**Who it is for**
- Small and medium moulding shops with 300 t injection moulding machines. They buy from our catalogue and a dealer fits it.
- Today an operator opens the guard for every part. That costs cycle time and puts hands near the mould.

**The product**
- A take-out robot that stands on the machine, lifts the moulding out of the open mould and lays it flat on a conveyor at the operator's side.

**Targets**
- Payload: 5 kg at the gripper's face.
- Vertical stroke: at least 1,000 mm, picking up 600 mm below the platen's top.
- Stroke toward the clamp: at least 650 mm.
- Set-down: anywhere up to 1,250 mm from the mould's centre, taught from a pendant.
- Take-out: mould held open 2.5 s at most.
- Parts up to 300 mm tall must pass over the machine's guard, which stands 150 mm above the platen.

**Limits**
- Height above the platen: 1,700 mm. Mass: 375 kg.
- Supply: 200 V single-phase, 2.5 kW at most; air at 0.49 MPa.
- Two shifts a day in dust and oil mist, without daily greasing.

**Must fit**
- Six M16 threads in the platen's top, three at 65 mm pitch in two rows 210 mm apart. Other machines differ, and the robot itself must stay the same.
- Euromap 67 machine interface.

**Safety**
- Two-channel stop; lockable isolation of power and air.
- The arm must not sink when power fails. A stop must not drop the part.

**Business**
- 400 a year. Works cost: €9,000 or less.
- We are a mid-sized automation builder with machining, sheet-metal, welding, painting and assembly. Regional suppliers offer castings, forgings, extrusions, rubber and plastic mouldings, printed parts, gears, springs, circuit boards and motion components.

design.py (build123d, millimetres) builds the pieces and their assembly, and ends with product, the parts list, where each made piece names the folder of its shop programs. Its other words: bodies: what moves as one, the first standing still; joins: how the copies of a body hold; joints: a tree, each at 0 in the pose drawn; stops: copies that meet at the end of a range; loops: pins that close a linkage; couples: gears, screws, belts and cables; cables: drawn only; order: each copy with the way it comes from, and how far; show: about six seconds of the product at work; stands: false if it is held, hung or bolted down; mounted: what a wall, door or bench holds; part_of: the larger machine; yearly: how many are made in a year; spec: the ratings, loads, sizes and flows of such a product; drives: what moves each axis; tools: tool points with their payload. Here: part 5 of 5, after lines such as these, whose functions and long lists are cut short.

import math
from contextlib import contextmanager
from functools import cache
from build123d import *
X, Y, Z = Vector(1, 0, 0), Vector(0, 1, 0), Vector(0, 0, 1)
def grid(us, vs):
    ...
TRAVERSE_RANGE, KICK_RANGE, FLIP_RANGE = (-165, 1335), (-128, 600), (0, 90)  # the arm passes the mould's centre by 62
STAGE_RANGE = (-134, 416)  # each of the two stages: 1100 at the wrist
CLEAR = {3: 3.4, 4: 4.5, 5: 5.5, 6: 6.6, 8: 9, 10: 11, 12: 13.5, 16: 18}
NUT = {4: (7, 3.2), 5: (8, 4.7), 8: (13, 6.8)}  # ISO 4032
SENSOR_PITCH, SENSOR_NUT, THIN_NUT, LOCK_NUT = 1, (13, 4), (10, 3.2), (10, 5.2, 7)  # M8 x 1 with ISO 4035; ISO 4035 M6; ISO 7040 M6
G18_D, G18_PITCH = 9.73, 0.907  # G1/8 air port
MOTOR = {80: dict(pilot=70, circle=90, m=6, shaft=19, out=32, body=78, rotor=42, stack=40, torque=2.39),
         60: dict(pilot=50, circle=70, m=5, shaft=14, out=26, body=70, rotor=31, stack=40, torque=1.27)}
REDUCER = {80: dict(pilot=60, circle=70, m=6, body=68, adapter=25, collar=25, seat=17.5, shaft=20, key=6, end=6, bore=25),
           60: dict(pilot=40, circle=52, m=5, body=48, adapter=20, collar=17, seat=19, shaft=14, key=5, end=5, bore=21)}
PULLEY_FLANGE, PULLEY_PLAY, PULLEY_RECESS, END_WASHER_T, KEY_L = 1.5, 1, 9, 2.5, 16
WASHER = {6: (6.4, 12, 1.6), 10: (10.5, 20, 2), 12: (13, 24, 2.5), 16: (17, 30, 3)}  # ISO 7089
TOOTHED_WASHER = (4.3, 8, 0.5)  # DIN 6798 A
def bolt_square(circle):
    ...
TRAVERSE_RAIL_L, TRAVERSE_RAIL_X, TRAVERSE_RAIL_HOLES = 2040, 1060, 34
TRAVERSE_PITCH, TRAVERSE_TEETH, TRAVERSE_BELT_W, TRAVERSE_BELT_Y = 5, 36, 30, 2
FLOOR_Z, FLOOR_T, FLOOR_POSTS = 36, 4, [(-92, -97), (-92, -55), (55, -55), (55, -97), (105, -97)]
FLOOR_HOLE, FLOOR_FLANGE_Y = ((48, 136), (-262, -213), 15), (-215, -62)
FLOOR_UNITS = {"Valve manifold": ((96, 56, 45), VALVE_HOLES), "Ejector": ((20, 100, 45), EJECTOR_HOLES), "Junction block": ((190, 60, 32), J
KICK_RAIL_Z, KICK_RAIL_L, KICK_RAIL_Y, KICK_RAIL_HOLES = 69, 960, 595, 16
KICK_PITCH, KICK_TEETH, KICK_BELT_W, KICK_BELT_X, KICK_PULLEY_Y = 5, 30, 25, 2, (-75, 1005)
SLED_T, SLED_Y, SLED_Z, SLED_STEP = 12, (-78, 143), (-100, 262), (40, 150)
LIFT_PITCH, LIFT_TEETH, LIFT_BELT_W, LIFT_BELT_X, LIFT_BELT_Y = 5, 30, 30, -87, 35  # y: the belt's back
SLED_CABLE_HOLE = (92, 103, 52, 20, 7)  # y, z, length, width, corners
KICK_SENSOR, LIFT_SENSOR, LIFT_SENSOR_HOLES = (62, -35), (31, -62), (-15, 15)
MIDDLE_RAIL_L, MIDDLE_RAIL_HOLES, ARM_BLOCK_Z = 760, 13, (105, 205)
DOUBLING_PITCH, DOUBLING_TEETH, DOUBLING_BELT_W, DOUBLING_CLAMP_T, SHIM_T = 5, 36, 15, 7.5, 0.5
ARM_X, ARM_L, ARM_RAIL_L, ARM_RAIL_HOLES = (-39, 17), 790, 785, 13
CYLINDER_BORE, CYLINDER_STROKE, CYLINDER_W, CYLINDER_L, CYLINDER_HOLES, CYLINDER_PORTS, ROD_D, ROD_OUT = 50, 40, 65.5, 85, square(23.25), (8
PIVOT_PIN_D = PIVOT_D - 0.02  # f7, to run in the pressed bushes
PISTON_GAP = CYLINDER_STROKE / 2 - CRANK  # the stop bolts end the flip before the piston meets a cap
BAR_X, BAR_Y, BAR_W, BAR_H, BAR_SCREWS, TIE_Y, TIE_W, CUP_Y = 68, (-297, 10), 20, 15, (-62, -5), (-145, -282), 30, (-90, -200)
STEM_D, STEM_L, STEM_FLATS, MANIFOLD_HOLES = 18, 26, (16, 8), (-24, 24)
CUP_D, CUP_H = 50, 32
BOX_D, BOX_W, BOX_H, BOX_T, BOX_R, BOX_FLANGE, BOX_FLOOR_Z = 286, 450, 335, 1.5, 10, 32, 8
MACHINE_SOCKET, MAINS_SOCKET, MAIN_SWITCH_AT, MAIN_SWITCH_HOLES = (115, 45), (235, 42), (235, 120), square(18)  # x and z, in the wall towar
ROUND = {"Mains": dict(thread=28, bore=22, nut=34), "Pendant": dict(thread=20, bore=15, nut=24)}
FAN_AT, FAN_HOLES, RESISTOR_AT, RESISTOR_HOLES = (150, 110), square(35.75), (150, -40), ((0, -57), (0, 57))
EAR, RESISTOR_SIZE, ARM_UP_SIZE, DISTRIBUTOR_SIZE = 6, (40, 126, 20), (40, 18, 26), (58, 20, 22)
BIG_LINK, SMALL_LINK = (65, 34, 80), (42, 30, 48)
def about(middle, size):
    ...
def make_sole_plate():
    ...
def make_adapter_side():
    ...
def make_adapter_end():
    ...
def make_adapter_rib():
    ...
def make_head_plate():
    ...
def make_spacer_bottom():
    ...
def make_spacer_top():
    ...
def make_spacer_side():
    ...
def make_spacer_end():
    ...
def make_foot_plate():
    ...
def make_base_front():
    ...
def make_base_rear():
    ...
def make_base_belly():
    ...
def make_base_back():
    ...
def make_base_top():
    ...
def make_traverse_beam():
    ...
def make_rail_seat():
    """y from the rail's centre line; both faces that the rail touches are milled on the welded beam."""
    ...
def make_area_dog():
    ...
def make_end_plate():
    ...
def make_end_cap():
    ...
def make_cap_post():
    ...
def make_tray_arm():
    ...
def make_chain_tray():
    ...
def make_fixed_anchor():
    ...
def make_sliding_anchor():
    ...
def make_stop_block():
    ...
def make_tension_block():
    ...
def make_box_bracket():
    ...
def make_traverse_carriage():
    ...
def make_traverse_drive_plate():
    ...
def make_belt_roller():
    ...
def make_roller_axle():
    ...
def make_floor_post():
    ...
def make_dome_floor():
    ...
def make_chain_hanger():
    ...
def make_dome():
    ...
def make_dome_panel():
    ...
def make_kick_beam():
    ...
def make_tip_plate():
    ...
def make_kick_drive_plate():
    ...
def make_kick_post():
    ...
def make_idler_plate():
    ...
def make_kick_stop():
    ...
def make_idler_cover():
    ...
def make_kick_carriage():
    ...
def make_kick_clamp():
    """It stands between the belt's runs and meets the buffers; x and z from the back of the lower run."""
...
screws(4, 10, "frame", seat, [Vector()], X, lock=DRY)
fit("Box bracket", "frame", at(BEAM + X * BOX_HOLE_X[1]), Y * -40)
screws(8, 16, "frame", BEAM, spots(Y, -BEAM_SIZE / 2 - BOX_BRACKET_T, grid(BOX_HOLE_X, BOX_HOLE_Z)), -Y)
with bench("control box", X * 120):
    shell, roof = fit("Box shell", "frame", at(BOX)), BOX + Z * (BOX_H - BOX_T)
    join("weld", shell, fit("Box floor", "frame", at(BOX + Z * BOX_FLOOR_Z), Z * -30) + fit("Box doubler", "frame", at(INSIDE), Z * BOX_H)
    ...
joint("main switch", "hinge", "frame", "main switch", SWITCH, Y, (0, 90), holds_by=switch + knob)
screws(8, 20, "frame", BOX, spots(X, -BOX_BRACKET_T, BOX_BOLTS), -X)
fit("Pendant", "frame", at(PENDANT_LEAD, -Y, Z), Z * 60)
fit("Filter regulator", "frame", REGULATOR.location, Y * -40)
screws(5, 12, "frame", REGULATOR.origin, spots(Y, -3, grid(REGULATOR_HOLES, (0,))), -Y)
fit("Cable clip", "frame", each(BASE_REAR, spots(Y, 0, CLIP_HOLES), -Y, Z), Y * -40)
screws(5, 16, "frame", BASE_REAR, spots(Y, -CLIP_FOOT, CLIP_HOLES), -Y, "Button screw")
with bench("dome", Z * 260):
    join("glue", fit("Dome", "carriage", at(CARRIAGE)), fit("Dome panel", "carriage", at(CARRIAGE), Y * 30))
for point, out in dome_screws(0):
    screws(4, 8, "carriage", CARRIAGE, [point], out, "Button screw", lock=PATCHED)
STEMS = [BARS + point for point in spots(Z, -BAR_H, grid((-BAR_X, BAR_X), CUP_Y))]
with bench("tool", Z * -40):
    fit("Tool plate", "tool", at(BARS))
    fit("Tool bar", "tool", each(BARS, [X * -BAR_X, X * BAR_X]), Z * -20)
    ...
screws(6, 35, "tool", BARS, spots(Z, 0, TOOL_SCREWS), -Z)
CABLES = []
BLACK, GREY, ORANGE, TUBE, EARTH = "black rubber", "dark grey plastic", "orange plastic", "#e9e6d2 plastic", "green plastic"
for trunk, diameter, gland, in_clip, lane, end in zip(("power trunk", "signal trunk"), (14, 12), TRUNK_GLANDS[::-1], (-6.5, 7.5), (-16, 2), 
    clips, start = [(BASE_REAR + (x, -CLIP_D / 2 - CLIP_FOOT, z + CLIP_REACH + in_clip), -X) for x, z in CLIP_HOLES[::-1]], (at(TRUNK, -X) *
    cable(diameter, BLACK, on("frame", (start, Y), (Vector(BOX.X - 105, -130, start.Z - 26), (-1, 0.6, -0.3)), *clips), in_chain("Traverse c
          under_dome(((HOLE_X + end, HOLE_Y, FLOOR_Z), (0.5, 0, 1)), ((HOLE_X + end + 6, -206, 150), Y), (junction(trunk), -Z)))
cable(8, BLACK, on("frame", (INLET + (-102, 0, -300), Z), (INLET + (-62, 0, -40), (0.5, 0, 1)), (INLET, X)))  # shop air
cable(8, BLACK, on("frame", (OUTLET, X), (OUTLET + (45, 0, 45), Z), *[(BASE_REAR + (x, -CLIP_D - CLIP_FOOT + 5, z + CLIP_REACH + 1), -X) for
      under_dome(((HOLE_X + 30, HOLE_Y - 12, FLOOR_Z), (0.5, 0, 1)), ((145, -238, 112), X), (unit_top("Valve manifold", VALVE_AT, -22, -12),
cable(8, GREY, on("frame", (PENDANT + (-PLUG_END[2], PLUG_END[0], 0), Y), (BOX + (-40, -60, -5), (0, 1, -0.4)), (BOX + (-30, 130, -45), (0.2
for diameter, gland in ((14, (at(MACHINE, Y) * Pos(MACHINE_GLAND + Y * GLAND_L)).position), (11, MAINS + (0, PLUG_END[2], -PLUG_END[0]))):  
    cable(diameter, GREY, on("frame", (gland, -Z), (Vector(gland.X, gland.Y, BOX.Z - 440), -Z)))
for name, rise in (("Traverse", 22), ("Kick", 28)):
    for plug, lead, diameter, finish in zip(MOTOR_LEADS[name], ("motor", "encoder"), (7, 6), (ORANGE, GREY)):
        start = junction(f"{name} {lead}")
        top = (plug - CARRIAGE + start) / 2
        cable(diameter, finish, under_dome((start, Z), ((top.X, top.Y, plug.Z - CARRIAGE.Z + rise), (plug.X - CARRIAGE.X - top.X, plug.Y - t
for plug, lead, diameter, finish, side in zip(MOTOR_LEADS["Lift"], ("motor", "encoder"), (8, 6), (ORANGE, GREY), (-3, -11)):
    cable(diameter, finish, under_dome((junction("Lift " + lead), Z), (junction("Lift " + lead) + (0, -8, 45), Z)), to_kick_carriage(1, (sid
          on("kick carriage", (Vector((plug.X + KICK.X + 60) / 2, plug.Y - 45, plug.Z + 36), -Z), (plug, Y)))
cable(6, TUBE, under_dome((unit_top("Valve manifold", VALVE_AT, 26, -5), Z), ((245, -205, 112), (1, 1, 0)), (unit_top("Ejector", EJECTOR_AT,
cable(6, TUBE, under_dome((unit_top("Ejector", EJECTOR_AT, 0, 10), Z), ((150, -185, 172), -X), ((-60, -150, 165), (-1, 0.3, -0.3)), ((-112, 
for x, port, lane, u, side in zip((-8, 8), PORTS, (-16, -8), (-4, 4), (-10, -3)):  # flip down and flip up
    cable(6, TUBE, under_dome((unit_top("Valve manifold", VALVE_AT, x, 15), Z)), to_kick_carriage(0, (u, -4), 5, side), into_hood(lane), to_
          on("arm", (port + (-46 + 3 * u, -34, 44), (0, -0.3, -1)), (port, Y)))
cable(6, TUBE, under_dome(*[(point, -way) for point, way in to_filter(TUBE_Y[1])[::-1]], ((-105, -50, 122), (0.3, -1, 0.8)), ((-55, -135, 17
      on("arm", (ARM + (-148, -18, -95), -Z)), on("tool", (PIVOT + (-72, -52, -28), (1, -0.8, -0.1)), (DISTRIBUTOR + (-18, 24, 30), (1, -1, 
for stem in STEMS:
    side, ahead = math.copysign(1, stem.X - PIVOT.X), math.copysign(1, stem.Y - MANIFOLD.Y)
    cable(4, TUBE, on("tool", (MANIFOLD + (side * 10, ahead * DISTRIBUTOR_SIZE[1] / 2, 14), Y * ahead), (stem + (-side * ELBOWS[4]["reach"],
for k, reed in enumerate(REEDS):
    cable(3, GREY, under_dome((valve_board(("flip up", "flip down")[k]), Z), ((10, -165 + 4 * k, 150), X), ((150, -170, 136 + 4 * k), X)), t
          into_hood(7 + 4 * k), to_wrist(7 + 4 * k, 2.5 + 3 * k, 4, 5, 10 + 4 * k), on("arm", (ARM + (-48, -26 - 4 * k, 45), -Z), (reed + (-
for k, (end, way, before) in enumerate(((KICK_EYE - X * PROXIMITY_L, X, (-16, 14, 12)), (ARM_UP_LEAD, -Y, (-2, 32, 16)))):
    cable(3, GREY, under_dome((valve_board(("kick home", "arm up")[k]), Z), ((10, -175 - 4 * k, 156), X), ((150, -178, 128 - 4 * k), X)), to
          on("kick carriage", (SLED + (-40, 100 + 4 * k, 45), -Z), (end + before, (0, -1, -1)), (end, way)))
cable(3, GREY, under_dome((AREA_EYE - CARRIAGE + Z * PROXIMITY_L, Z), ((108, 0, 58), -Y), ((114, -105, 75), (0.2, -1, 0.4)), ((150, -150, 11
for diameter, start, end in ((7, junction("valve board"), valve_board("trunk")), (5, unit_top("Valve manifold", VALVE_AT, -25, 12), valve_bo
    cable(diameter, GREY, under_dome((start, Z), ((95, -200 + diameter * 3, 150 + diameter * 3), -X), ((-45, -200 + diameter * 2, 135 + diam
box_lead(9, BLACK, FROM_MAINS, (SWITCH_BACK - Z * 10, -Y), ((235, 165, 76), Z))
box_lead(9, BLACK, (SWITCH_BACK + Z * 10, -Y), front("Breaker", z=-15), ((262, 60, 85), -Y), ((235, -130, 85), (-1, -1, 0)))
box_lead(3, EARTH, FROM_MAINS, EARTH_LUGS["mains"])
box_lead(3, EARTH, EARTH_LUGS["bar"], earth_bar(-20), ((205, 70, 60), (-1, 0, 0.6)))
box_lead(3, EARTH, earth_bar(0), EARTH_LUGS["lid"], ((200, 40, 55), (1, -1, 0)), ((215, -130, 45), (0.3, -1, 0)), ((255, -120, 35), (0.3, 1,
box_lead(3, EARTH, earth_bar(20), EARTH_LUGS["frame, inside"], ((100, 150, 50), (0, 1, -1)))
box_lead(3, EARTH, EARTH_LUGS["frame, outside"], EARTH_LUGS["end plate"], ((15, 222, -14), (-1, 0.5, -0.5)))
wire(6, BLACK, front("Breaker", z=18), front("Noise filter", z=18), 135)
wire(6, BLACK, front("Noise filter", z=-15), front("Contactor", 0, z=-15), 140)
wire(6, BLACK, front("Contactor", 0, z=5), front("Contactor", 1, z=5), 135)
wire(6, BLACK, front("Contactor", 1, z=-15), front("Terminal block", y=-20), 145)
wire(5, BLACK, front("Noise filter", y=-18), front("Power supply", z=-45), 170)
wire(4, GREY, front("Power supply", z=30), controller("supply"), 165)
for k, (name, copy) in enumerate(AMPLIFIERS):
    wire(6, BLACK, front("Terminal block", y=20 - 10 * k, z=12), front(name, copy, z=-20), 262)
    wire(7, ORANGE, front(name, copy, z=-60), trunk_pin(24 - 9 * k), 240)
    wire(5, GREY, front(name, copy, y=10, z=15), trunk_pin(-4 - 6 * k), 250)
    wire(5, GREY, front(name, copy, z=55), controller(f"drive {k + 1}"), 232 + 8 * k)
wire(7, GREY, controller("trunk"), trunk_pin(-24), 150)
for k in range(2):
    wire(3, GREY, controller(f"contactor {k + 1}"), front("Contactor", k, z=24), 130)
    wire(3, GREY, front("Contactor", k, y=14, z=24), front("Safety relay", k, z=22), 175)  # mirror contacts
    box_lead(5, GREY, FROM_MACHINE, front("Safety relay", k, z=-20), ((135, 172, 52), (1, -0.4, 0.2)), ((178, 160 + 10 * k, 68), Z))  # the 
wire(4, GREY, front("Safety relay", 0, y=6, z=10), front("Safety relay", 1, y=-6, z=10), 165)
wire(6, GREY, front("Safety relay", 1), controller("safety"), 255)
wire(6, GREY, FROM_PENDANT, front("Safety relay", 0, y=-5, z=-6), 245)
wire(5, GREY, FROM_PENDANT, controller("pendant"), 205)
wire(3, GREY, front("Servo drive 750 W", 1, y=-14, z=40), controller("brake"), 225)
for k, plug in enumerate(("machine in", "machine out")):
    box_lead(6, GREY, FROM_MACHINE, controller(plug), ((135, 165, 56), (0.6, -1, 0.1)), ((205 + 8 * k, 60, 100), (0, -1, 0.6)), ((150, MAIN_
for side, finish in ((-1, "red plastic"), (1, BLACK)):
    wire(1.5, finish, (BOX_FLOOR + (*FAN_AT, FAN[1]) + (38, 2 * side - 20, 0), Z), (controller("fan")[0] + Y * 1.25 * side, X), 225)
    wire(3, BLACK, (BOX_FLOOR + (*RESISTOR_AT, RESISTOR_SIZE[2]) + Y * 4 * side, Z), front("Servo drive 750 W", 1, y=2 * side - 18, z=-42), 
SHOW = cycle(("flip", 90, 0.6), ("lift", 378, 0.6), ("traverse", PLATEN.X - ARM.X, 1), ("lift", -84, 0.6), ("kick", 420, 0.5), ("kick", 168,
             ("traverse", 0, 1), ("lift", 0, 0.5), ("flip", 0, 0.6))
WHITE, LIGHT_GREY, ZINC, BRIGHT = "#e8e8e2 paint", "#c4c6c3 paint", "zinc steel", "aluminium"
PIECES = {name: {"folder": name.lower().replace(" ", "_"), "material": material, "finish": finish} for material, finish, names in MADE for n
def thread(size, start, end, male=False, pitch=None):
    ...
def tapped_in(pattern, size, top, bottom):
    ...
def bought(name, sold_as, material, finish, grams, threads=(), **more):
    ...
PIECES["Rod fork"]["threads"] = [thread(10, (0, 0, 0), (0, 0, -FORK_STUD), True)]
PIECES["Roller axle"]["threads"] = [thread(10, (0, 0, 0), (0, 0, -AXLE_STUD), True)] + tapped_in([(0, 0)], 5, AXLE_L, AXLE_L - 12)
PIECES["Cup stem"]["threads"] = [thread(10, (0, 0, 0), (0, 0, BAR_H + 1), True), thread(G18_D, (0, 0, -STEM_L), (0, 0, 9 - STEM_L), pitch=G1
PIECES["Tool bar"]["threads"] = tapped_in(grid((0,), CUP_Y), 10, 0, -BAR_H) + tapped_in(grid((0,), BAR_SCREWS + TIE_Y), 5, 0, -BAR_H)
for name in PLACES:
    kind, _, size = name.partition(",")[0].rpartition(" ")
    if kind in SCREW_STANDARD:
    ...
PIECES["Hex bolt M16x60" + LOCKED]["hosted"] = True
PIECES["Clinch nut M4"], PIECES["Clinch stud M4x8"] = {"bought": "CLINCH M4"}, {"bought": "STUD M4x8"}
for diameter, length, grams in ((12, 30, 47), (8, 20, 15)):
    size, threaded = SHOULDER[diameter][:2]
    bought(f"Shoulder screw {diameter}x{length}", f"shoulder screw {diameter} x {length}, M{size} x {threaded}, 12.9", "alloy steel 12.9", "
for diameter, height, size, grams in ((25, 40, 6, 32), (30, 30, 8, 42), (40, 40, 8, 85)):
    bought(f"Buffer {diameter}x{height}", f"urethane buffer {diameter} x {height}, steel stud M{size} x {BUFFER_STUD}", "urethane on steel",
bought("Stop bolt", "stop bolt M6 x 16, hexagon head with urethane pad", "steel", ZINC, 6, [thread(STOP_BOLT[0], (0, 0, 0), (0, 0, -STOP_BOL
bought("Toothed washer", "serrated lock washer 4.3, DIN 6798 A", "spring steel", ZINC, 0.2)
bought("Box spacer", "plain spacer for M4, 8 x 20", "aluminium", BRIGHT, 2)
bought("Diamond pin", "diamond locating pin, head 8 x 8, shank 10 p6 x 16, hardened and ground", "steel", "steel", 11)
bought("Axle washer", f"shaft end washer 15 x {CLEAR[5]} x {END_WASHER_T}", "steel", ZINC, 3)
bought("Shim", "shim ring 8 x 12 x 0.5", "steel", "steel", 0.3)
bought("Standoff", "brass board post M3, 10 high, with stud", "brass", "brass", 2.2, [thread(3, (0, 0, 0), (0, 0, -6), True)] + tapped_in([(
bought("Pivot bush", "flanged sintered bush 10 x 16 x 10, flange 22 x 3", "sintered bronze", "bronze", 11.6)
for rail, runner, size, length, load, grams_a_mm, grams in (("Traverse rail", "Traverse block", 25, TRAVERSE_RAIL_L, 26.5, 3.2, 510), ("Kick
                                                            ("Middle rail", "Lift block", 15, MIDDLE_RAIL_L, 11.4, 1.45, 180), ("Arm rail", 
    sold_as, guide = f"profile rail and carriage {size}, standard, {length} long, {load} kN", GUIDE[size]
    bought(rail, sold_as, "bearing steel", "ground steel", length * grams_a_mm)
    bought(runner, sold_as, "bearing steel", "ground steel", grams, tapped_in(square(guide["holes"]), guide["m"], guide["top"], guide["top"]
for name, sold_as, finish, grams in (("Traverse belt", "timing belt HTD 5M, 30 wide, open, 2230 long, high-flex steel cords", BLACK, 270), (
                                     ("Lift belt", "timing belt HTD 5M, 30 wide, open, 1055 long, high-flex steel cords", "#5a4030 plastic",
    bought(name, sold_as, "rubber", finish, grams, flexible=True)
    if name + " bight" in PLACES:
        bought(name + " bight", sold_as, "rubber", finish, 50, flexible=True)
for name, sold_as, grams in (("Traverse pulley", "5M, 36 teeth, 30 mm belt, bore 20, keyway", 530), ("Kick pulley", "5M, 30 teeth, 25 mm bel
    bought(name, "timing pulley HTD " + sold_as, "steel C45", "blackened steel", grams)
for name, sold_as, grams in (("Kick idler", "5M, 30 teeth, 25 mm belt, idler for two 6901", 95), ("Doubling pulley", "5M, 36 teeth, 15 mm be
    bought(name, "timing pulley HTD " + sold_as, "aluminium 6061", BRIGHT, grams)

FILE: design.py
for frame, grams in ((80, (1350, 620, 130)), (60, (600, 230, 70))):
    unit, end, sold_as = REDUCER[frame], -reducer_length(frame), f"planetary reducer, size {frame}, 5:1, 8 arcmin, keyed output, clamp hub input"
    bought(f"Reducer {frame} housing", sold_as, "steel and aluminium", "steel", grams[0],
           tapped_in(bolt_square(unit["circle"]), unit["m"], 0, -12) + tapped_in(bolt_square(MOTOR[frame]["circle"]), MOTOR[frame]["m"], end, end + 15))
    bought(f"Reducer {frame} output", sold_as, "steel", "steel", grams[1], tapped_in([(0, 0)], unit["end"], shaft_end(frame), shaft_end(frame) - 16))
    bought(f"Reducer {frame} input", sold_as, "steel", "steel", grams[2])
    bought(f"Key {unit['key']}x{KEY_L}", f"parallel key {unit['key']} x {unit['key']} x {KEY_L}, DIN 6885 A", "steel C45", "steel", 4)
    bought(f"End washer {frame}", f"shaft end washer {unit['shaft'] + 6} x {CLEAR[unit['end']]} x {END_WASHER_T}", "steel", ZINC, 7)
for name, watts, frame, brake in (("Traverse", 750, 80, ""), ("Kick", 400, 60, ""), ("Lift", 750, 80, ", spring-applied brake 24 V 3.8 N m")):
    sold_as, share = f"AC servo motor 200 V {watts} W, {MOTOR[frame]['torque']} N m, 3000 rpm, absolute encoder{brake}", 1 if frame == 80 else 0.52
    for part, material, finish, grams in (("housing", "aluminium", "black paint", 520), ("stator", "steel and copper", "copper", 1080), ("rotor", "steel and magnets", "steel", 620),
                                          ("encoder", "PA6-GF30", "black plastic", 80), ("brake", "steel", "steel", 700)):
        if f"{name} motor {part}" in PLACES:
            bought(f"{name} motor {part}", sold_as, material, finish, grams * share)
for size, (pitch, height, width), grams in (("Large", BIG_LINK, 62), ("Small", SMALL_LINK, 27)):
    for part in ("link", "fixed end", "moving end"):
        bought(f"{size} chain {part}", f"cable chain {part}, {width} x {height}, pitch {pitch}" + ", with strain relief and cable ties" * (part != "link"), "PA6-GF30", "#1c1c1e plastic", grams)
CYLINDER_NAME = "compact air cylinder 50 x 40, inside thread M10, air cushions for 2.8 J, with two reed switches 24 V"
bought("Cylinder barrel", CYLINDER_NAME, "aluminium", BRIGHT, 560, [thread(G18_D, (-CYLINDER_W / 2, 0, z), (7 - CYLINDER_W / 2, 0, z), pitch=G18_PITCH) for z in CYLINDER_PORTS])
bought("Cylinder rod", CYLINDER_NAME, "stainless steel", "chrome", 190, tapped_in([(0, 0)], 10, -ROD_OUT - PISTON_GAP, ROD_THREAD - ROD_OUT - PISTON_GAP))
bought("Reed switch", CYLINDER_NAME, "PA6", "black plastic", 3)
bought("Speed controller", "push-in elbow G1/8, 6 mm tube, with one-way restrictor", "brass and PBT", "light grey plastic", 18, [thread(G18_D, (0, 0, 0), (0, 0, -ELBOWS[6]["stud"]), True, G18_PITCH)])
bought("Cup elbow", "miniature one-touch elbow M5 for 4 mm tube", "brass and PBT", "light grey plastic", 5, [thread(5, (0, 0, 0), (0, 0, -ELBOWS[4]["stud"]), True)])
CUP_NAME = "flat suction cup 50 mm, silicone, G1/8 male, 96 N at 0.6 bar of vacuum"
bought("Cup fitting", CUP_NAME, "aluminium", BRIGHT, 10, [thread(G18_D, (0, 0, 0), (0, 0, 7.5), True, G18_PITCH)])
bought("Suction cup", CUP_NAME, "silicone", "#d8d4c4 plastic", 9)
bought("Proximity switch", "inductive proximity switch M8 x 1, 24 V, PNP, 4 mm", "stainless steel", "steel", 20, [thread(8, (0, 0, 0), (0, 0, PROXIMITY_L - 6), True, SENSOR_PITCH)])
for name, poles, grams in (("Mains", "2 poles and leading earth, 250 V 16 A", 35), ("Pendant", "12 poles, 30 V", 18)):
    size = ROUND[name]["thread"]
    bought(f"{name} socket", f"circular panel connector M{size}, keyed, {poles}", "zinc", ZINC, grams, [thread(size, (0, 0, 0), (0, 0, -16), True, 1.5)])
    bought(f"{name} socket nut", f"panel nut M{size} x 1.5", "brass", ZINC, grams / 4, [thread(size, (0, 0, 0), (0, 0, 4), pitch=1.5)])
    bought(f"{name} plug", f"circular angle plug for M{size}, keyed and latched, {poles}, with cord grip", "PA6", "black plastic", grams)
MACHINE_NAME = "heavy-duty connector, 50 poles, Euromap 67, keyed, base and latched hood with gland"
TRUNK_NAME = "heavy-duty connector, modular, 20 poles of 16 A and 25 of 10 A, keyed, base and latched hood with two glands"
SWITCH_NAME = "main switch, isolator 20 A, 2 positions 0-1, 2-pole, plate 48 x 48, handle takes a padlock at 0"
bought("Main switch body", SWITCH_NAME, "PA6", "black plastic", 60, tapped_in(MAIN_SWITCH_HOLES, 4, -BOX_T, -BOX_T - 12))
bought("Pendant", "hand-held teach pendant 24 V, CAN, with screen, stop button with four opening contacts, magnets in its back and 8 m cable", "ABS", "dark grey plastic", 700)
for name, sold_as, material, finish, grams in (
        ("Valve manifold", "air manifold with a 5/3 closed-centre and a 5/2 solenoid valve 24 V 1 W, and a pressure switch", "aluminium", "light grey plastic", 420),
        ("Ejector", "vacuum ejector with supply and blow-off valves 24 V 1 W and vacuum switch", "PBT", "light grey plastic", 140),
        ("Junction block", "junction block with keyed plugs for three motors, three encoders, the valve board and a switch, and two glands", "PA6", "dark grey plastic", 380),
        ("Vacuum filter", "in-line vacuum filter, 6 mm tube", "PC", "dark grey plastic", 35), ("Vacuum distributor", "push-in distributor block, 6 mm to four 4 mm", "aluminium", BRIGHT, 40),
        ("Filter regulator", "air filter regulator G1/4 with gauge, bracket and lockable shut-off and exhaust valve, 0.05 to 0.85 MPa", "aluminium and PC", "light grey plastic", 500),
        ("Arm-up switch", "inductive proximity switch, block type, 24 V, PNP, 5 mm", "PBT", "black plastic", 25), ("Cable clip", "nylon P-clip 28 mm, M5", "PA6", "black plastic", 4),
        ("Floor trim", "rubber edge trim for 4 mm plate", "rubber", BLACK, 6), ("Window trim", "rubber edge trim for 12 mm plate", "rubber", BLACK, 4),
        ("Main switch plate", SWITCH_NAME, "ABS", "grey plastic", 9), ("Main switch knob", SWITCH_NAME, "PA6", "black plastic", 8),
        ("Machine socket", MACHINE_NAME, "aluminium", "dark grey paint", 230), ("Machine plug", MACHINE_NAME, "aluminium", "dark grey paint", 320),
        ("Safety relay", "safety relay 24 V 2 W, two channels, cross-fault and feedback monitoring, 2 instant and 2 delayed contacts 0.5 s, PL e", "PA6", "yellow plastic", 230),
        ("Earth lug", "crimp ring terminal M4, 1.5-2.5 mm2", "copper, tinned", "tin", 0.8), ("Tie mount", "cable tie mount for M4", "PA6", "black plastic", 1),
        ("Trunk socket", TRUNK_NAME, "aluminium", "dark grey paint", 170), ("Trunk plug", TRUNK_NAME, "aluminium", "dark grey paint", 250), ("Fan", "axial fan 80 x 80 x 25, 24 V 2 W, 64 m3/h", "PBT", "black plastic", 75),
        ("Braking resistor", "braking resistor 50 ohm 80 W, aluminium case, with built-in thermal fuse", "aluminium", BRIGHT, 240),
        ("Servo drive 750 W", "servo drive 200 V single-phase, 750 W, 17 A peak, with built-in braking resistor 40 W, two-channel safe torque off, quick-stop input and brake contact", "aluminium and PC", "dark grey plastic", 1400),
        ("Servo drive 400 W", "servo drive 200 V single-phase, 400 W, 9 A peak, with built-in braking resistor 40 W, two-channel safe torque off and quick-stop input", "aluminium and PC", "dark grey plastic", 1000),
        ("Power supply", "enclosed power supply 200 V to 24 V 4.5 A 100 W, fused", "aluminium", BRIGHT, 480), ("Breaker", "circuit breaker, two poles, 16 A", "PA6", "white plastic", 220),
        ("Noise filter", "mains noise filter 250 V 16 A", "steel", ZINC, 260), ("Contactor", "contactor 18 A, coil 24 V 3 W, with mirror contact", "PA6", "dark grey plastic", 340),
        ("Terminal block", "terminal block, 8 poles, 20 A, covered, with earth bar", "PA6", "light grey plastic", 90)):
    bought(name, sold_as, material, finish, grams)

if __name__ == "__main__":
    assembly = Compound(children=[
        *copies("Sole plate", make_sole_plate()),  # Sole plate
        *copies("Adapter side", make_adapter_side()),  # Adapter side
        *copies("Adapter end", make_adapter_end()),  # Adapter end
        *copies("Head plate", make_head_plate()),  # Head plate
        *copies("Adapter rib", make_adapter_rib()),  # Adapter rib
        *copies("Washer M16", make_ring(*WASHER[16])),  # Washer M16
        *copies("Hex bolt M16x60, thread lock", make_hex_bolt(16, 60)),  # Hex bolt M16x60, thread lock
        *copies("Spacer bottom", make_spacer_bottom()),  # Spacer bottom
        *copies("Spacer side", make_spacer_side()),  # Spacer side
        *copies("Spacer end", make_spacer_end()),  # Spacer end
        *copies("Spacer top", make_spacer_top()),  # Spacer top
        *copies("Washer M12", make_ring(*WASHER[12])),  # Washer M12
        *copies("Hex bolt M12x45, thread lock", make_hex_bolt(12, 45)),  # Hex bolt M12x45, thread lock
        *copies("Foot plate", make_foot_plate()),  # Foot plate
        *copies("Base belly", make_base_belly()),  # Base belly
        *copies("Base back", make_base_back()),  # Base back
        *copies("Base front", make_base_front()),  # Base front
        *copies("Base rear", make_base_rear()),  # Base rear
        *copies("Base top", make_base_top()),  # Base top
        *copies("Traverse beam", make_traverse_beam()),  # Traverse beam
        *copies("Rail seat", make_rail_seat()),  # Rail seat
        *copies("Area dog", make_area_dog()),  # Area dog
        *copies("End plate", make_end_plate()),  # End plate
        *copies("Hex bolt M16x40, thread lock", make_hex_bolt(16, 40)),  # Hex bolt M16x40, thread lock
        *copies("Traverse rail", make_rail(25, TRAVERSE_RAIL_L, TRAVERSE_RAIL_HOLES)),  # Traverse rail
        *copies("Cap screw M6x20, thread lock", make_cap_screw(6, 20)),  # Cap screw M6x20, thread lock
        *copies("Traverse block", make_guide_block(25)),  # Traverse block
        *copies("Fixed anchor", make_fixed_anchor()),  # Fixed anchor
        *copies("Sliding anchor", make_sliding_anchor()),  # Sliding anchor
        *copies("Traverse belt", make_belt("Traverse belt")),  # Traverse belt
        *copies("Stop block", make_stop_block()),  # Stop block
        *copies("Cap screw M6x50, thread lock", make_cap_screw(6, 50)),  # Cap screw M6x50, thread lock
        *copies("Tension block", make_tension_block()),  # Tension block
        *copies("Cap screw M6x30, thread lock", make_cap_screw(6, 30)),  # Cap screw M6x30, thread lock
        *copies("Nut M8", make_nut(8, *NUT[8])),  # Nut M8
        *copies("Hex bolt M8x50", make_hex_bolt(8, 50)),  # Hex bolt M8x50
        *copies("Washer M6", make_ring(*WASHER[6])),  # Washer M6
        *copies("Cap screw M6x16, thread lock", make_cap_screw(6, 16)),  # Cap screw M6x16, thread lock
        *copies("Buffer 25x40", make_buffer(25, 40, 6)),  # Buffer 25x40
        *copies("Buffer 40x40", make_buffer(40, 40, 8)),  # Buffer 40x40
        *copies("Traverse carriage", make_traverse_carriage()),  # Traverse carriage
        *copies("Proximity switch", make_proximity_switch()),  # Proximity switch
        *copies("Thin nut M8x1", make_nut(8, *SENSOR_NUT)),  # Thin nut M8x1
        *copies("Floor post", make_floor_post()),  # Floor post
        *copies("Dome floor", make_dome_floor()),  # Dome floor
        *copies("Floor trim", make_edge_trim(*FLOOR_HOLE, FLOOR_T)),  # Floor trim
        *copies("Grommet 10x4", make_grommet(10, 4)),  # Grommet 10x4
        *copies("Chain hanger", make_chain_hanger()),  # Chain hanger
        *copies("Cap screw M5x12, thread lock", make_cap_screw(5, 12)),  # Cap screw M5x12, thread lock
        *copies("Valve manifold", make_flat_unit(*FLOOR_UNITS["Valve manifold"], ribs=3)),  # Valve manifold
        *copies("Ejector", make_flat_unit(*FLOOR_UNITS["Ejector"])),  # Ejector
        *copies("Junction block", make_junction_block()),  # Junction block
        *copies("Vacuum filter", make_flat_unit(*FLOOR_UNITS["Vacuum filter"])),  # Vacuum filter
        *copies("Cap screw M4x10, nylon patch", make_cap_screw(4, 10)),  # Cap screw M4x10, nylon patch
        *copies("Standoff", make_standoff()),  # Standoff
        *copies("Valve board", make_valve_board()),  # Valve board
        *copies("Button screw M3x6, thread lock", make_button_screw(3, 6)),  # Button screw M3x6, thread lock
        *copies("Traverse drive plate", make_traverse_drive_plate()),  # Traverse drive plate
        *copies("Reducer 80 output", make_reducer_output(80)),  # Reducer 80 output
        *copies("Reducer 80 input", make_reducer_input(80)),  # Reducer 80 input
        *copies("Reducer 80 housing", make_reducer_housing(80)),  # Reducer 80 housing
        *copies("Key 6x16", make_key(80)),  # Key 6x16
        *copies("Traverse pulley", make_drive_pulley(TRAVERSE_PITCH, TRAVERSE_TEETH, TRAVERSE_BELT_W, 80)),  # Traverse pulley
        *copies("End washer 80", make_ring(CLEAR[6], 26, END_WASHER_T)),  # End washer 80
        *copies("Traverse motor housing", make_motor_housing(80, False)),  # Traverse motor housing
        *copies("Traverse motor stator", make_motor_stator(80)),  # Traverse motor stator
        *copies("Traverse motor encoder", make_motor_encoder(80, False)),  # Traverse motor encoder
        *copies("Traverse motor rotor", make_motor_rotor(80, False)),  # Traverse motor rotor
        *copies("Roller axle", make_roller_axle()),  # Roller axle
        *copies("Belt roller", make_belt_roller()),  # Belt roller
        *copies("Bearing 6001 outer ring", make_outer_ring("6001")),  # Bearing 6001 outer ring
        *copies("Bearing 6001 inner ring", make_inner_ring("6001")),  # Bearing 6001 inner ring
        *copies("Spacer sleeve 12x12", make_ring(12.1, 15.5, 12)),  # Spacer sleeve 12x12
        *copies("Axle washer", make_ring(CLEAR[5], 15, END_WASHER_T)),  # Axle washer
        *copies("Cap screw M6x35, thread lock", make_cap_screw(6, 35)),  # Cap screw M6x35, thread lock
        *copies("Traverse belt bight", make_belt("Traverse belt bight")),  # Traverse belt bight
        *copies("Cap post", make_cap_post()),  # Cap post
        *copies("End cap", make_end_cap()),  # End cap
        *copies("Button screw M6x40, thread lock", make_button_screw(6, 40)),  # Button screw M6x40, thread lock
        *copies("Button screw M6x12, thread lock", make_button_screw(6, 12)),  # Button screw M6x12, thread lock
        *copies("Tray arm", make_tray_arm()),  # Tray arm
        *copies("Cap screw M8x16, thread lock", make_cap_screw(8, 16)),  # Cap screw M8x16, thread lock
        *copies("Chain tray", make_chain_tray()),  # Chain tray
        *copies("Dowel 8x24", make_dowel(8, 24)),  # Dowel 8x24
        *copies("Diamond pin", make_diamond_pin()),  # Diamond pin
        *copies("Kick beam", make_kick_beam()),  # Kick beam
        *copies("Grommet 30x6", make_grommet(30, 6)),  # Grommet 30x6
        *copies("Kick rail", make_rail(15, KICK_RAIL_L, KICK_RAIL_HOLES)),  # Kick rail
        *copies("Cap screw M4x20, thread lock", make_cap_screw(4, 20)),  # Cap screw M4x20, thread lock
        *copies("Kick post", make_kick_post()),  # Kick post
        *copies("Kick drive plate", make_kick_drive_plate()),  # Kick drive plate
        *copies("Reducer 60 output", make_reducer_output(60)),  # Reducer 60 output
        *copies("Reducer 60 input", make_reducer_input(60)),  # Reducer 60 input
        *copies("Reducer 60 housing", make_reducer_housing(60)),  # Reducer 60 housing
        *copies("Cap screw M5x20, thread lock", make_cap_screw(5, 20)),  # Cap screw M5x20, thread lock
        *copies("Key 5x16", make_key(60)),  # Key 5x16
        *copies("Kick pulley", make_drive_pulley(KICK_PITCH, KICK_TEETH, KICK_BELT_W, 60)),  # Kick pulley
        *copies("End washer 60", make_ring(CLEAR[5], 20, END_WASHER_T)),  # End washer 60
        *copies("Cap screw M5x16, thread lock", make_cap_screw(5, 16)),  # Cap screw M5x16, thread lock
        *copies("Kick motor housing", make_motor_housing(60, False)),  # Kick motor housing
        *copies("Kick motor stator", make_motor_stator(60)),  # Kick motor stator
        *copies("Kick motor encoder", make_motor_encoder(60, False)),  # Kick motor encoder
        *copies("Kick motor rotor", make_motor_rotor(60, False)),  # Kick motor rotor
        *copies("Cap screw M6x70, thread lock", make_cap_screw(6, 70)),  # Cap screw M6x70, thread lock
        *copies("Kick stop", make_kick_stop()),  # Kick stop
        *copies("Buffer 30x30", make_buffer(30, 30, 8)),  # Buffer 30x30
        *copies("Cap screw M5x55, thread lock", make_cap_screw(5, 55)),  # Cap screw M5x55, thread lock
        *copies("Idler plate", make_idler_plate()),  # Idler plate
        *copies("Spacer sleeve 12x4", make_ring(12.1, 15.5, 4)),  # Spacer sleeve 12x4
        *copies("Kick idler", make_idler_pulley(KICK_PITCH, KICK_TEETH, KICK_BELT_W, "6901", (8, 18))),  # Kick idler
        *copies("Bearing 6901 outer ring", make_outer_ring("6901")),  # Bearing 6901 outer ring
        *copies("Bearing 6901 inner ring", make_inner_ring("6901")),  # Bearing 6901 inner ring
        *copies("Spacer sleeve 12x10", make_ring(12.1, 15.5, 10)),  # Spacer sleeve 12x10
        *copies("Shoulder screw 12x30", make_shoulder_screw(12, 30)),  # Shoulder screw 12x30
        *copies("Kick belt", make_belt("Kick belt")),  # Kick belt
        *copies("Kick clamp", make_kick_clamp()),  # Kick clamp
        *copies("Kick clamp cover", make_kick_clamp_cover()),  # Kick clamp cover
        *copies("Cap screw M4x16, thread lock", make_cap_screw(4, 16)),  # Cap screw M4x16, thread lock
        *copies("Kick carriage", make_kick_carriage()),  # Kick carriage
        *copies("Lift block", make_guide_block(15)),  # Lift block
        *copies("Cap screw M4x12, thread lock", make_cap_screw(4, 12)),  # Cap screw M4x12, thread lock
        *copies("Lift stop", make_lift_stop()),  # Lift stop
        *copies("Chain post", make_chain_post()),  # Chain post
        *copies("Window trim", make_edge_trim(about(0, SLED_CABLE_HOLE[2]), about(0, SLED_CABLE_HOLE[3]), SLED_CABLE_HOLE[4], SLED_T)),  # Window trim
        *copies("Kick block", make_guide_block(15)),  # Kick block
        *copies("Fixed bracket", make_fixed_bracket()),  # Fixed bracket
        *copies("Button screw M5x20, thread lock", make_button_screw(5, 20)),  # Button screw M5x20, thread lock
        *copies("Cap screw M6x25, thread lock", make_cap_screw(6, 25)),  # Cap screw M6x25, thread lock
        *copies("Tip plate", make_tip_plate()),  # Tip plate
        *copies("Cap screw M5x40, thread lock", make_cap_screw(5, 40)),  # Cap screw M5x40, thread lock
        *copies("Idler cover", make_idler_cover()),  # Idler cover
        *copies("Cap screw M5x60, thread lock", make_cap_screw(5, 60)),  # Cap screw M5x60, thread lock
        *copies("Washer M10", make_ring(*WASHER[10])),  # Washer M10
        *copies("Cap screw M10x30, thread lock", make_cap_screw(10, 30)),  # Cap screw M10x30, thread lock
        *copies("Arm-up switch", make_flat_unit(ARM_UP_SIZE, grid(LIFT_SENSOR_HOLES, (0,)))),  # Arm-up switch
        *copies("Middle stage", make_middle_stage()),  # Middle stage
        *copies("Doubling pulley", make_idler_pulley(DOUBLING_PITCH, DOUBLING_TEETH, DOUBLING_BELT_W, "608", (7, 13))),  # Doubling pulley
        *copies("Bearing 608 outer ring", make_outer_ring("608")),  # Bearing 608 outer ring
        *copies("Bearing 608 inner ring", make_inner_ring("608")),  # Bearing 608 inner ring
        *copies("Spacer sleeve 8x6", make_ring(8.1, 11.5, 6)),  # Spacer sleeve 8x6
        *copies("Shim", make_ring(8.1, 12, SHIM_T)),  # Shim
        *copies("Dowel 8x35", make_dowel(8, 35)),  # Dowel 8x35
        *copies("Doubling belt", make_belt("Doubling belt")),  # Doubling belt
        *copies("Middle rail", make_rail(15, MIDDLE_RAIL_L, MIDDLE_RAIL_HOLES)),  # Middle rail
        *copies("Arm block", make_guide_block(15)),  # Arm block
        *copies("Cap screw M4x35, thread lock", make_cap_screw(4, 35)),  # Cap screw M4x35, thread lock

        *copies("Lift dog", make_lift_dog()),  # Lift dog
        *copies("Cap screw M6x10, thread lock", make_cap_screw(6, 10)),  # Cap screw M6x10, thread lock
        *copies("Lift tensioner", make_lift_tensioner()),  # Lift tensioner
        *copies("Set screw M5x16, thread lock", make_set_screw(5, 16)),  # Set screw M5x16, thread lock
        *copies("Final stage", make_final_stage()),  # Final stage
        *copies("Arm rail", make_rail(15, ARM_RAIL_L, ARM_RAIL_HOLES)),  # Arm rail
        *copies("Slot cover", make_slot_cover()),  # Slot cover
        *copies("Slot end", make_slot_end()),  # Slot end
        *copies("Button screw M3x8, thread lock", make_button_screw(3, 8)),  # Button screw M3x8, thread lock
        *copies("Tie mount", make_tie_mount()),  # Tie mount
        *copies("Button screw M4x8, nylon patch", make_button_screw(4, 8)),  # Button screw M4x8, nylon patch
        *copies("Grommet 25x4", make_grommet(25, 4)),  # Grommet 25x4
        *copies("Wrist plate", make_wrist_plate()),  # Wrist plate
        *copies("Cylinder barrel", make_cylinder_barrel()),  # Cylinder barrel
        *copies("Cylinder rod", make_cylinder_rod()),  # Cylinder rod
        *copies("Reed switch", make_reed_switch()),  # Reed switch
        *copies("Speed controller", make_elbow(6)),  # Speed controller
        *copies("Wrist yoke", make_wrist_yoke()),  # Wrist yoke
        *copies("Cap screw M6x110, thread lock", make_cap_screw(6, 110)),  # Cap screw M6x110, thread lock
        *copies("Pivot bush", make_bush()),  # Pivot bush
        *copies("Rod fork", make_rod_fork()),  # Rod fork
        *copies("Flip link", make_flip_link()),  # Flip link
        *copies("Shoulder screw 8x20", make_shoulder_screw(8, 20)),  # Shoulder screw 8x20
        *copies("Lock nut M6", make_nut(6, *LOCK_NUT)),  # Lock nut M6
        *copies("Flip plate", make_flip_plate()),  # Flip plate
        *copies("Flip crank", make_flip_crank()),  # Flip crank
        *copies("Thin nut M6", make_nut(6, *THIN_NUT)),  # Thin nut M6
        *copies("Stop bolt", make_stop_bolt()),  # Stop bolt
        *copies("Hardened pin 8x50", make_dowel(8, 50)),  # Hardened pin 8x50
        *copies("Set screw M5x6, thread lock", make_set_screw(5, 6)),  # Set screw M5x6, thread lock
        *copies("Hardened pin 10x70", make_dowel(PIVOT_PIN_D, 70)),  # Hardened pin 10x70
        *copies("Doubling clamp", make_doubling_clamp()),  # Doubling clamp
        *copies("Moving bracket", make_moving_bracket()),  # Moving bracket
        *copies("Set screw M4x12, thread lock", make_set_screw(4, 12)),  # Set screw M4x12, thread lock
        *copies("Lift anchor", make_lift_anchor()),  # Lift anchor
        *copies("Lift belt", make_belt("Lift belt")),  # Lift belt
        *copies("Anchor cover", make_anchor_cover()),  # Anchor cover
        *copies("Guard", make_guard()),  # Guard
        *copies("Button screw M4x12, thread lock", make_button_screw(4, 12)),  # Button screw M4x12, thread lock
        *copies("Lift post", make_lift_post()),  # Lift post
        *copies("Lift drive plate", make_lift_drive_plate()),  # Lift drive plate
        *copies("Cap screw M6x75, thread lock", make_cap_screw(6, 75)),  # Cap screw M6x75, thread lock
        *copies("Button screw M6x20, thread lock", make_button_screw(6, 20)),  # Button screw M6x20, thread lock
        *copies("Lift pulley", make_drive_pulley(LIFT_PITCH, LIFT_TEETH, LIFT_BELT_W, 80)),  # Lift pulley
        *copies("Lift motor housing", make_motor_housing(80, True)),  # Lift motor housing
        *copies("Lift motor stator", make_motor_stator(80)),  # Lift motor stator
        *copies("Lift motor encoder", make_motor_encoder(80, True)),  # Lift motor encoder
        *copies("Lift motor brake", make_motor_brake(80)),  # Lift motor brake
        *copies("Lift motor rotor", make_motor_rotor(80, True)),  # Lift motor rotor
        *copies("Lift belt bight", make_belt("Lift belt bight")),  # Lift belt bight
        *copies("Fixed wing", make_fixed_wing()),  # Fixed wing
        *copies("Grommet 25x2.5", make_grommet(25, 2.5)),  # Grommet 25x2.5
        *copies("Button screw M5x12, thread lock", make_button_screw(5, 12)),  # Button screw M5x12, thread lock
        *copies("Hood", make_hood()),  # Hood
        *copies("Button screw M4x10, nylon patch", make_button_screw(4, 10)),  # Button screw M4x10, nylon patch
        *copies("Moving wing", make_moving_wing()),  # Moving wing
        *copies("Button screw M4x8, thread lock", make_button_screw(4, 8)),  # Button screw M4x8, thread lock
        *copies("Kick chain arm", make_kick_chain_arm()),  # Kick chain arm
        *copies("Small chain moving end", make_chain_end(SMALL_LINK, True)),  # Small chain moving end
        *copies("Nut M5", make_nut(5, *NUT[5])),  # Nut M5
        *copies("Large chain fixed end", make_chain_end(BIG_LINK, False)),  # Large chain fixed end
        *copies("Large chain moving end", make_chain_end(BIG_LINK, True)),  # Large chain moving end
        *copies("Small chain fixed end", make_chain_end(SMALL_LINK, False)),  # Small chain fixed end
        *copies("Large chain link", make_chain_link(BIG_LINK)),  # Large chain link
        *copies("Small chain link", make_chain_link(SMALL_LINK)),  # Small chain link
        *copies("Toothed washer", make_ring(*TOOTHED_WASHER)),  # Toothed washer
        *copies("Earth lug", make_earth_lug()),  # Earth lug
        *copies("Cap screw M4x10", make_cap_screw(4, 10)),  # Cap screw M4x10
        *copies("Box bracket", make_box_bracket()),  # Box bracket
        *copies("Box shell", make_box_shell()),  # Box shell
        *copies("Box floor", make_box_floor()),  # Box floor
        *copies("Box doubler", make_box_doubler()),  # Box doubler
        *copies("Chassis", make_chassis()),  # Chassis
        *copies("Box roof", make_box_roof()),  # Box roof
        *copies("Clinch stud M4x8", make_clinch_stud()),  # Clinch stud M4x8
        *copies("Clinch nut M4", make_clinch_nut()),  # Clinch nut M4
        *copies("Box spacer", make_ring(*BOX_SPACER)),  # Box spacer
        *copies("Button screw M4x25, thread lock", make_button_screw(4, 25)),  # Button screw M4x25, thread lock
        *copies("Trunk socket", make_rectangular_socket("Trunk")),  # Trunk socket
        *copies("Nut M4", make_nut(4, *NUT[4])),  # Nut M4
        *copies("Trunk plug", make_trunk_plug()),  # Trunk plug
        *copies("Machine socket", make_rectangular_socket("Machine")),  # Machine socket
        *copies("Machine plug", make_machine_plug()),  # Machine plug
        *copies("Pendant socket", make_round_socket("Pendant")),  # Pendant socket
        *copies("Pendant socket nut", make_socket_nut("Pendant")),  # Pendant socket nut
        *copies("Pendant plug", make_round_plug("Pendant")),  # Pendant plug
        *copies("Mains socket", make_round_socket("Mains")),  # Mains socket
        *copies("Mains socket nut", make_socket_nut("Mains")),  # Mains socket nut
        *copies("Mains plug", make_round_plug("Mains")),  # Mains plug
        *copies("Main switch body", make_main_switch_body()),  # Main switch body
        *copies("Main switch plate", make_main_switch_plate()),  # Main switch plate
        *copies("Main switch knob", make_main_switch_knob()),  # Main switch knob
        *copies("Button screw M4x12", make_button_screw(4, 12)),  # Button screw M4x12
        *copies("Cap screw M4x12", make_cap_screw(4, 12)),  # Cap screw M4x12
        *copies("Fan", make_fan()),  # Fan
        *copies("Braking resistor", make_flat_unit(RESISTOR_SIZE, RESISTOR_HOLES, 3, 4)),  # Braking resistor
        *copies("Cap screw M4x16", make_cap_screw(4, 16)),  # Cap screw M4x16
        *copies("Cap screw M4x10, thread lock", make_cap_screw(4, 10)),  # Cap screw M4x10, thread lock
        *copies("Servo drive 750 W", make_box_unit("Servo drive 750 W")),  # Servo drive 750 W
        *copies("Servo drive 400 W", make_box_unit("Servo drive 400 W")),  # Servo drive 400 W
        *copies("Power supply", make_box_unit("Power supply")),  # Power supply
        *copies("Breaker", make_box_unit("Breaker")),  # Breaker
        *copies("Noise filter", make_box_unit("Noise filter")),  # Noise filter
        *copies("Contactor", make_box_unit("Contactor")),  # Contactor
        *copies("Terminal block", make_box_unit("Terminal block")),  # Terminal block
        *copies("Safety relay", make_box_unit("Safety relay")),  # Safety relay
        *copies("Cap screw M4x8, thread lock", make_cap_screw(4, 8)),  # Cap screw M4x8, thread lock
        *copies("Controller board", make_controller_board()),  # Controller board
        *copies("Box lid", make_box_lid()),  # Box lid

        *copies("Cap screw M8x20, thread lock", make_cap_screw(8, 20)),  # Cap screw M8x20, thread lock
        *copies("Pendant", make_pendant()),  # Pendant
        *copies("Filter regulator", make_filter_regulator()),  # Filter regulator
        *copies("Cable clip", make_cable_clip()),  # Cable clip
        *copies("Button screw M5x16, thread lock", make_button_screw(5, 16)),  # Button screw M5x16, thread lock
        *copies("Dome", make_dome()),  # Dome
        *copies("Dome panel", make_dome_panel()),  # Dome panel
        *copies("Tool plate", make_tool_plate()),  # Tool plate
        *copies("Tool bar", make_tool_bar()),  # Tool bar
        *copies("Tool tie", make_tool_tie()),  # Tool tie
        *copies("Vacuum distributor", make_flat_unit(DISTRIBUTOR_SIZE, grid(MANIFOLD_HOLES, (0,)))),  # Vacuum distributor
        *copies("Cup stem", make_cup_stem()),  # Cup stem
        *copies("Cup elbow", make_elbow(4)),  # Cup elbow
        *copies("Cup fitting", make_cup_fitting()),  # Cup fitting
        *copies("Suction cup", make_suction_cup()),  # Suction cup
        *copies("Tool block", make_tool_block()),  # Tool block
    ])

product = {
    "name": "Three-axis servo take-out robot",
    "yearly": 400,
    "pieces": PIECES,
    "bodies": BODIES,
    "joins": JOINS,
    "joints": JOINTS,
    "stops": [{"joint": "traverse", "at": TRAVERSE_RANGE[0], "between": ["Traverse carriage-1", "Buffer 25x40-1"]},
              {"joint": "traverse", "at": TRAVERSE_RANGE[1], "between": ["Traverse carriage-1", "Buffer 40x40-1"]},
              {"joint": "kick", "at": KICK_RANGE[0], "between": ["Kick clamp-1", "Buffer 30x30-1"]},
              {"joint": "kick", "at": KICK_RANGE[1], "between": ["Kick clamp-1", "Buffer 30x30-2"]},
              {"joint": "lift", "at": STAGE_RANGE[0], "between": ["Lift anchor-1", "Buffer 25x40-4"]},
              {"joint": "lift", "at": STAGE_RANGE[1], "between": ["Lift dog-1", "Buffer 25x40-3"]},
              {"joint": "flip", "at": FLIP_RANGE[0], "between": ["Stop bolt-1", "Wrist yoke-1"]},
              {"joint": "flip", "at": FLIP_RANGE[1], "between": ["Stop bolt-2", "Wrist yoke-1"]}],
    "loops": LOOPS,
    "couples": COUPLES,
    "drives": DRIVES,
    "tools": [{"on": "Tool bar-1", "at": placed(sum(STEMS, Vector()) / len(STEMS) - Z * (STEM_L + CUP_H)), "payload_kg": 5}],
    # Supply rails and what hangs on them:
    #   200 V single-phase, 12.5 A: mains socket > main switch > breaker > noise filter > two contactors in series > terminal block > three servo drives.
    #   Earth: mains socket > its stud in the box's floor > the terminal block's earth bar; from there a lead each to the lid, the frame and the drives, which pass it on to the motors.
    #   24 V, 4.5 A: power supply behind the filter > controller board > safety relays, pendant, fan, and by the signal trunk the valve board.
    #   3.3 V, 1 A: a converter on each board; one CAN bus links the boards and the drives. Encoders take 5 V from their drives.
    #   Traverse and lift motors: 750 W drives; kick motor: 400 W drive; all by the power trunk, the junction block and their orange leads.
    #   Three encoders: to their drives by their grey leads and the signal trunk.
    #   Stop and guard, two channels each, wired from the sockets past the board: the pendant's and the machine's stop buttons > the first safety relay; the machine's guard, in series with the fence's gate > the second.
    #     Two more contacts of the pendant's button go out to the machine. Both relays check the contactors' mirror contacts before they close.
    #   RUN, 24 V 0.1 A: the relays' instant contacts in series > the drives' quick-stop inputs and the flip valve, which shuts in its centre.
    #   SAFE_A and SAFE_B, 24 V 0.6 A: their delayed contacts, 0.5 s later > one contactor and one safe-torque-off channel of every drive each.
    #   Lift brake, 24 V 0.4 A: SAFE_B > the board's brake relay, which the lift drive's brake contact holds > power trunk > the lift motor's lead.
    #   Mould area free: the arm-up switch or the area switch, by the signal trunk and past both processors, holds its relay and feeds the one that lets the mould close.
    #   Vacuum and blow-off valves, and a gripper valve that this tool leaves plugged: outputs of the valve board that keep their hold at a stop.
    #   Kick and arm-up switches, two reed switches, the vacuum switch and the pressure switch: its inputs.
    #   Braking resistor: the lift drive. The traverse and kick drives brake into their built-in ones.
    "cables": CABLES,
    "order": STEPS[0],
    "show": SHOW,
    "stands": False,
    "mounted": ["Sole plate-1", "Pendant-1"] + PLATEN_SCREWS,  # the pendant by its magnets
    "part_of": "injection moulding machine",
    "spec": {"grams": 335000, "volts": 200, "watts": 2200,
             "flows": [{"of": "air", "bar": 0.8, "in": placed(STEMS[0] - Z * (STEM_L + 9)), "out": placed(STEMS[0] + (ELBOWS[4]["reach"] - 2, 0, BAR_H + 1 + ELBOWS[4]["axis"])), "bore": 2}]},  # a vacuum of 0.8 bar
}
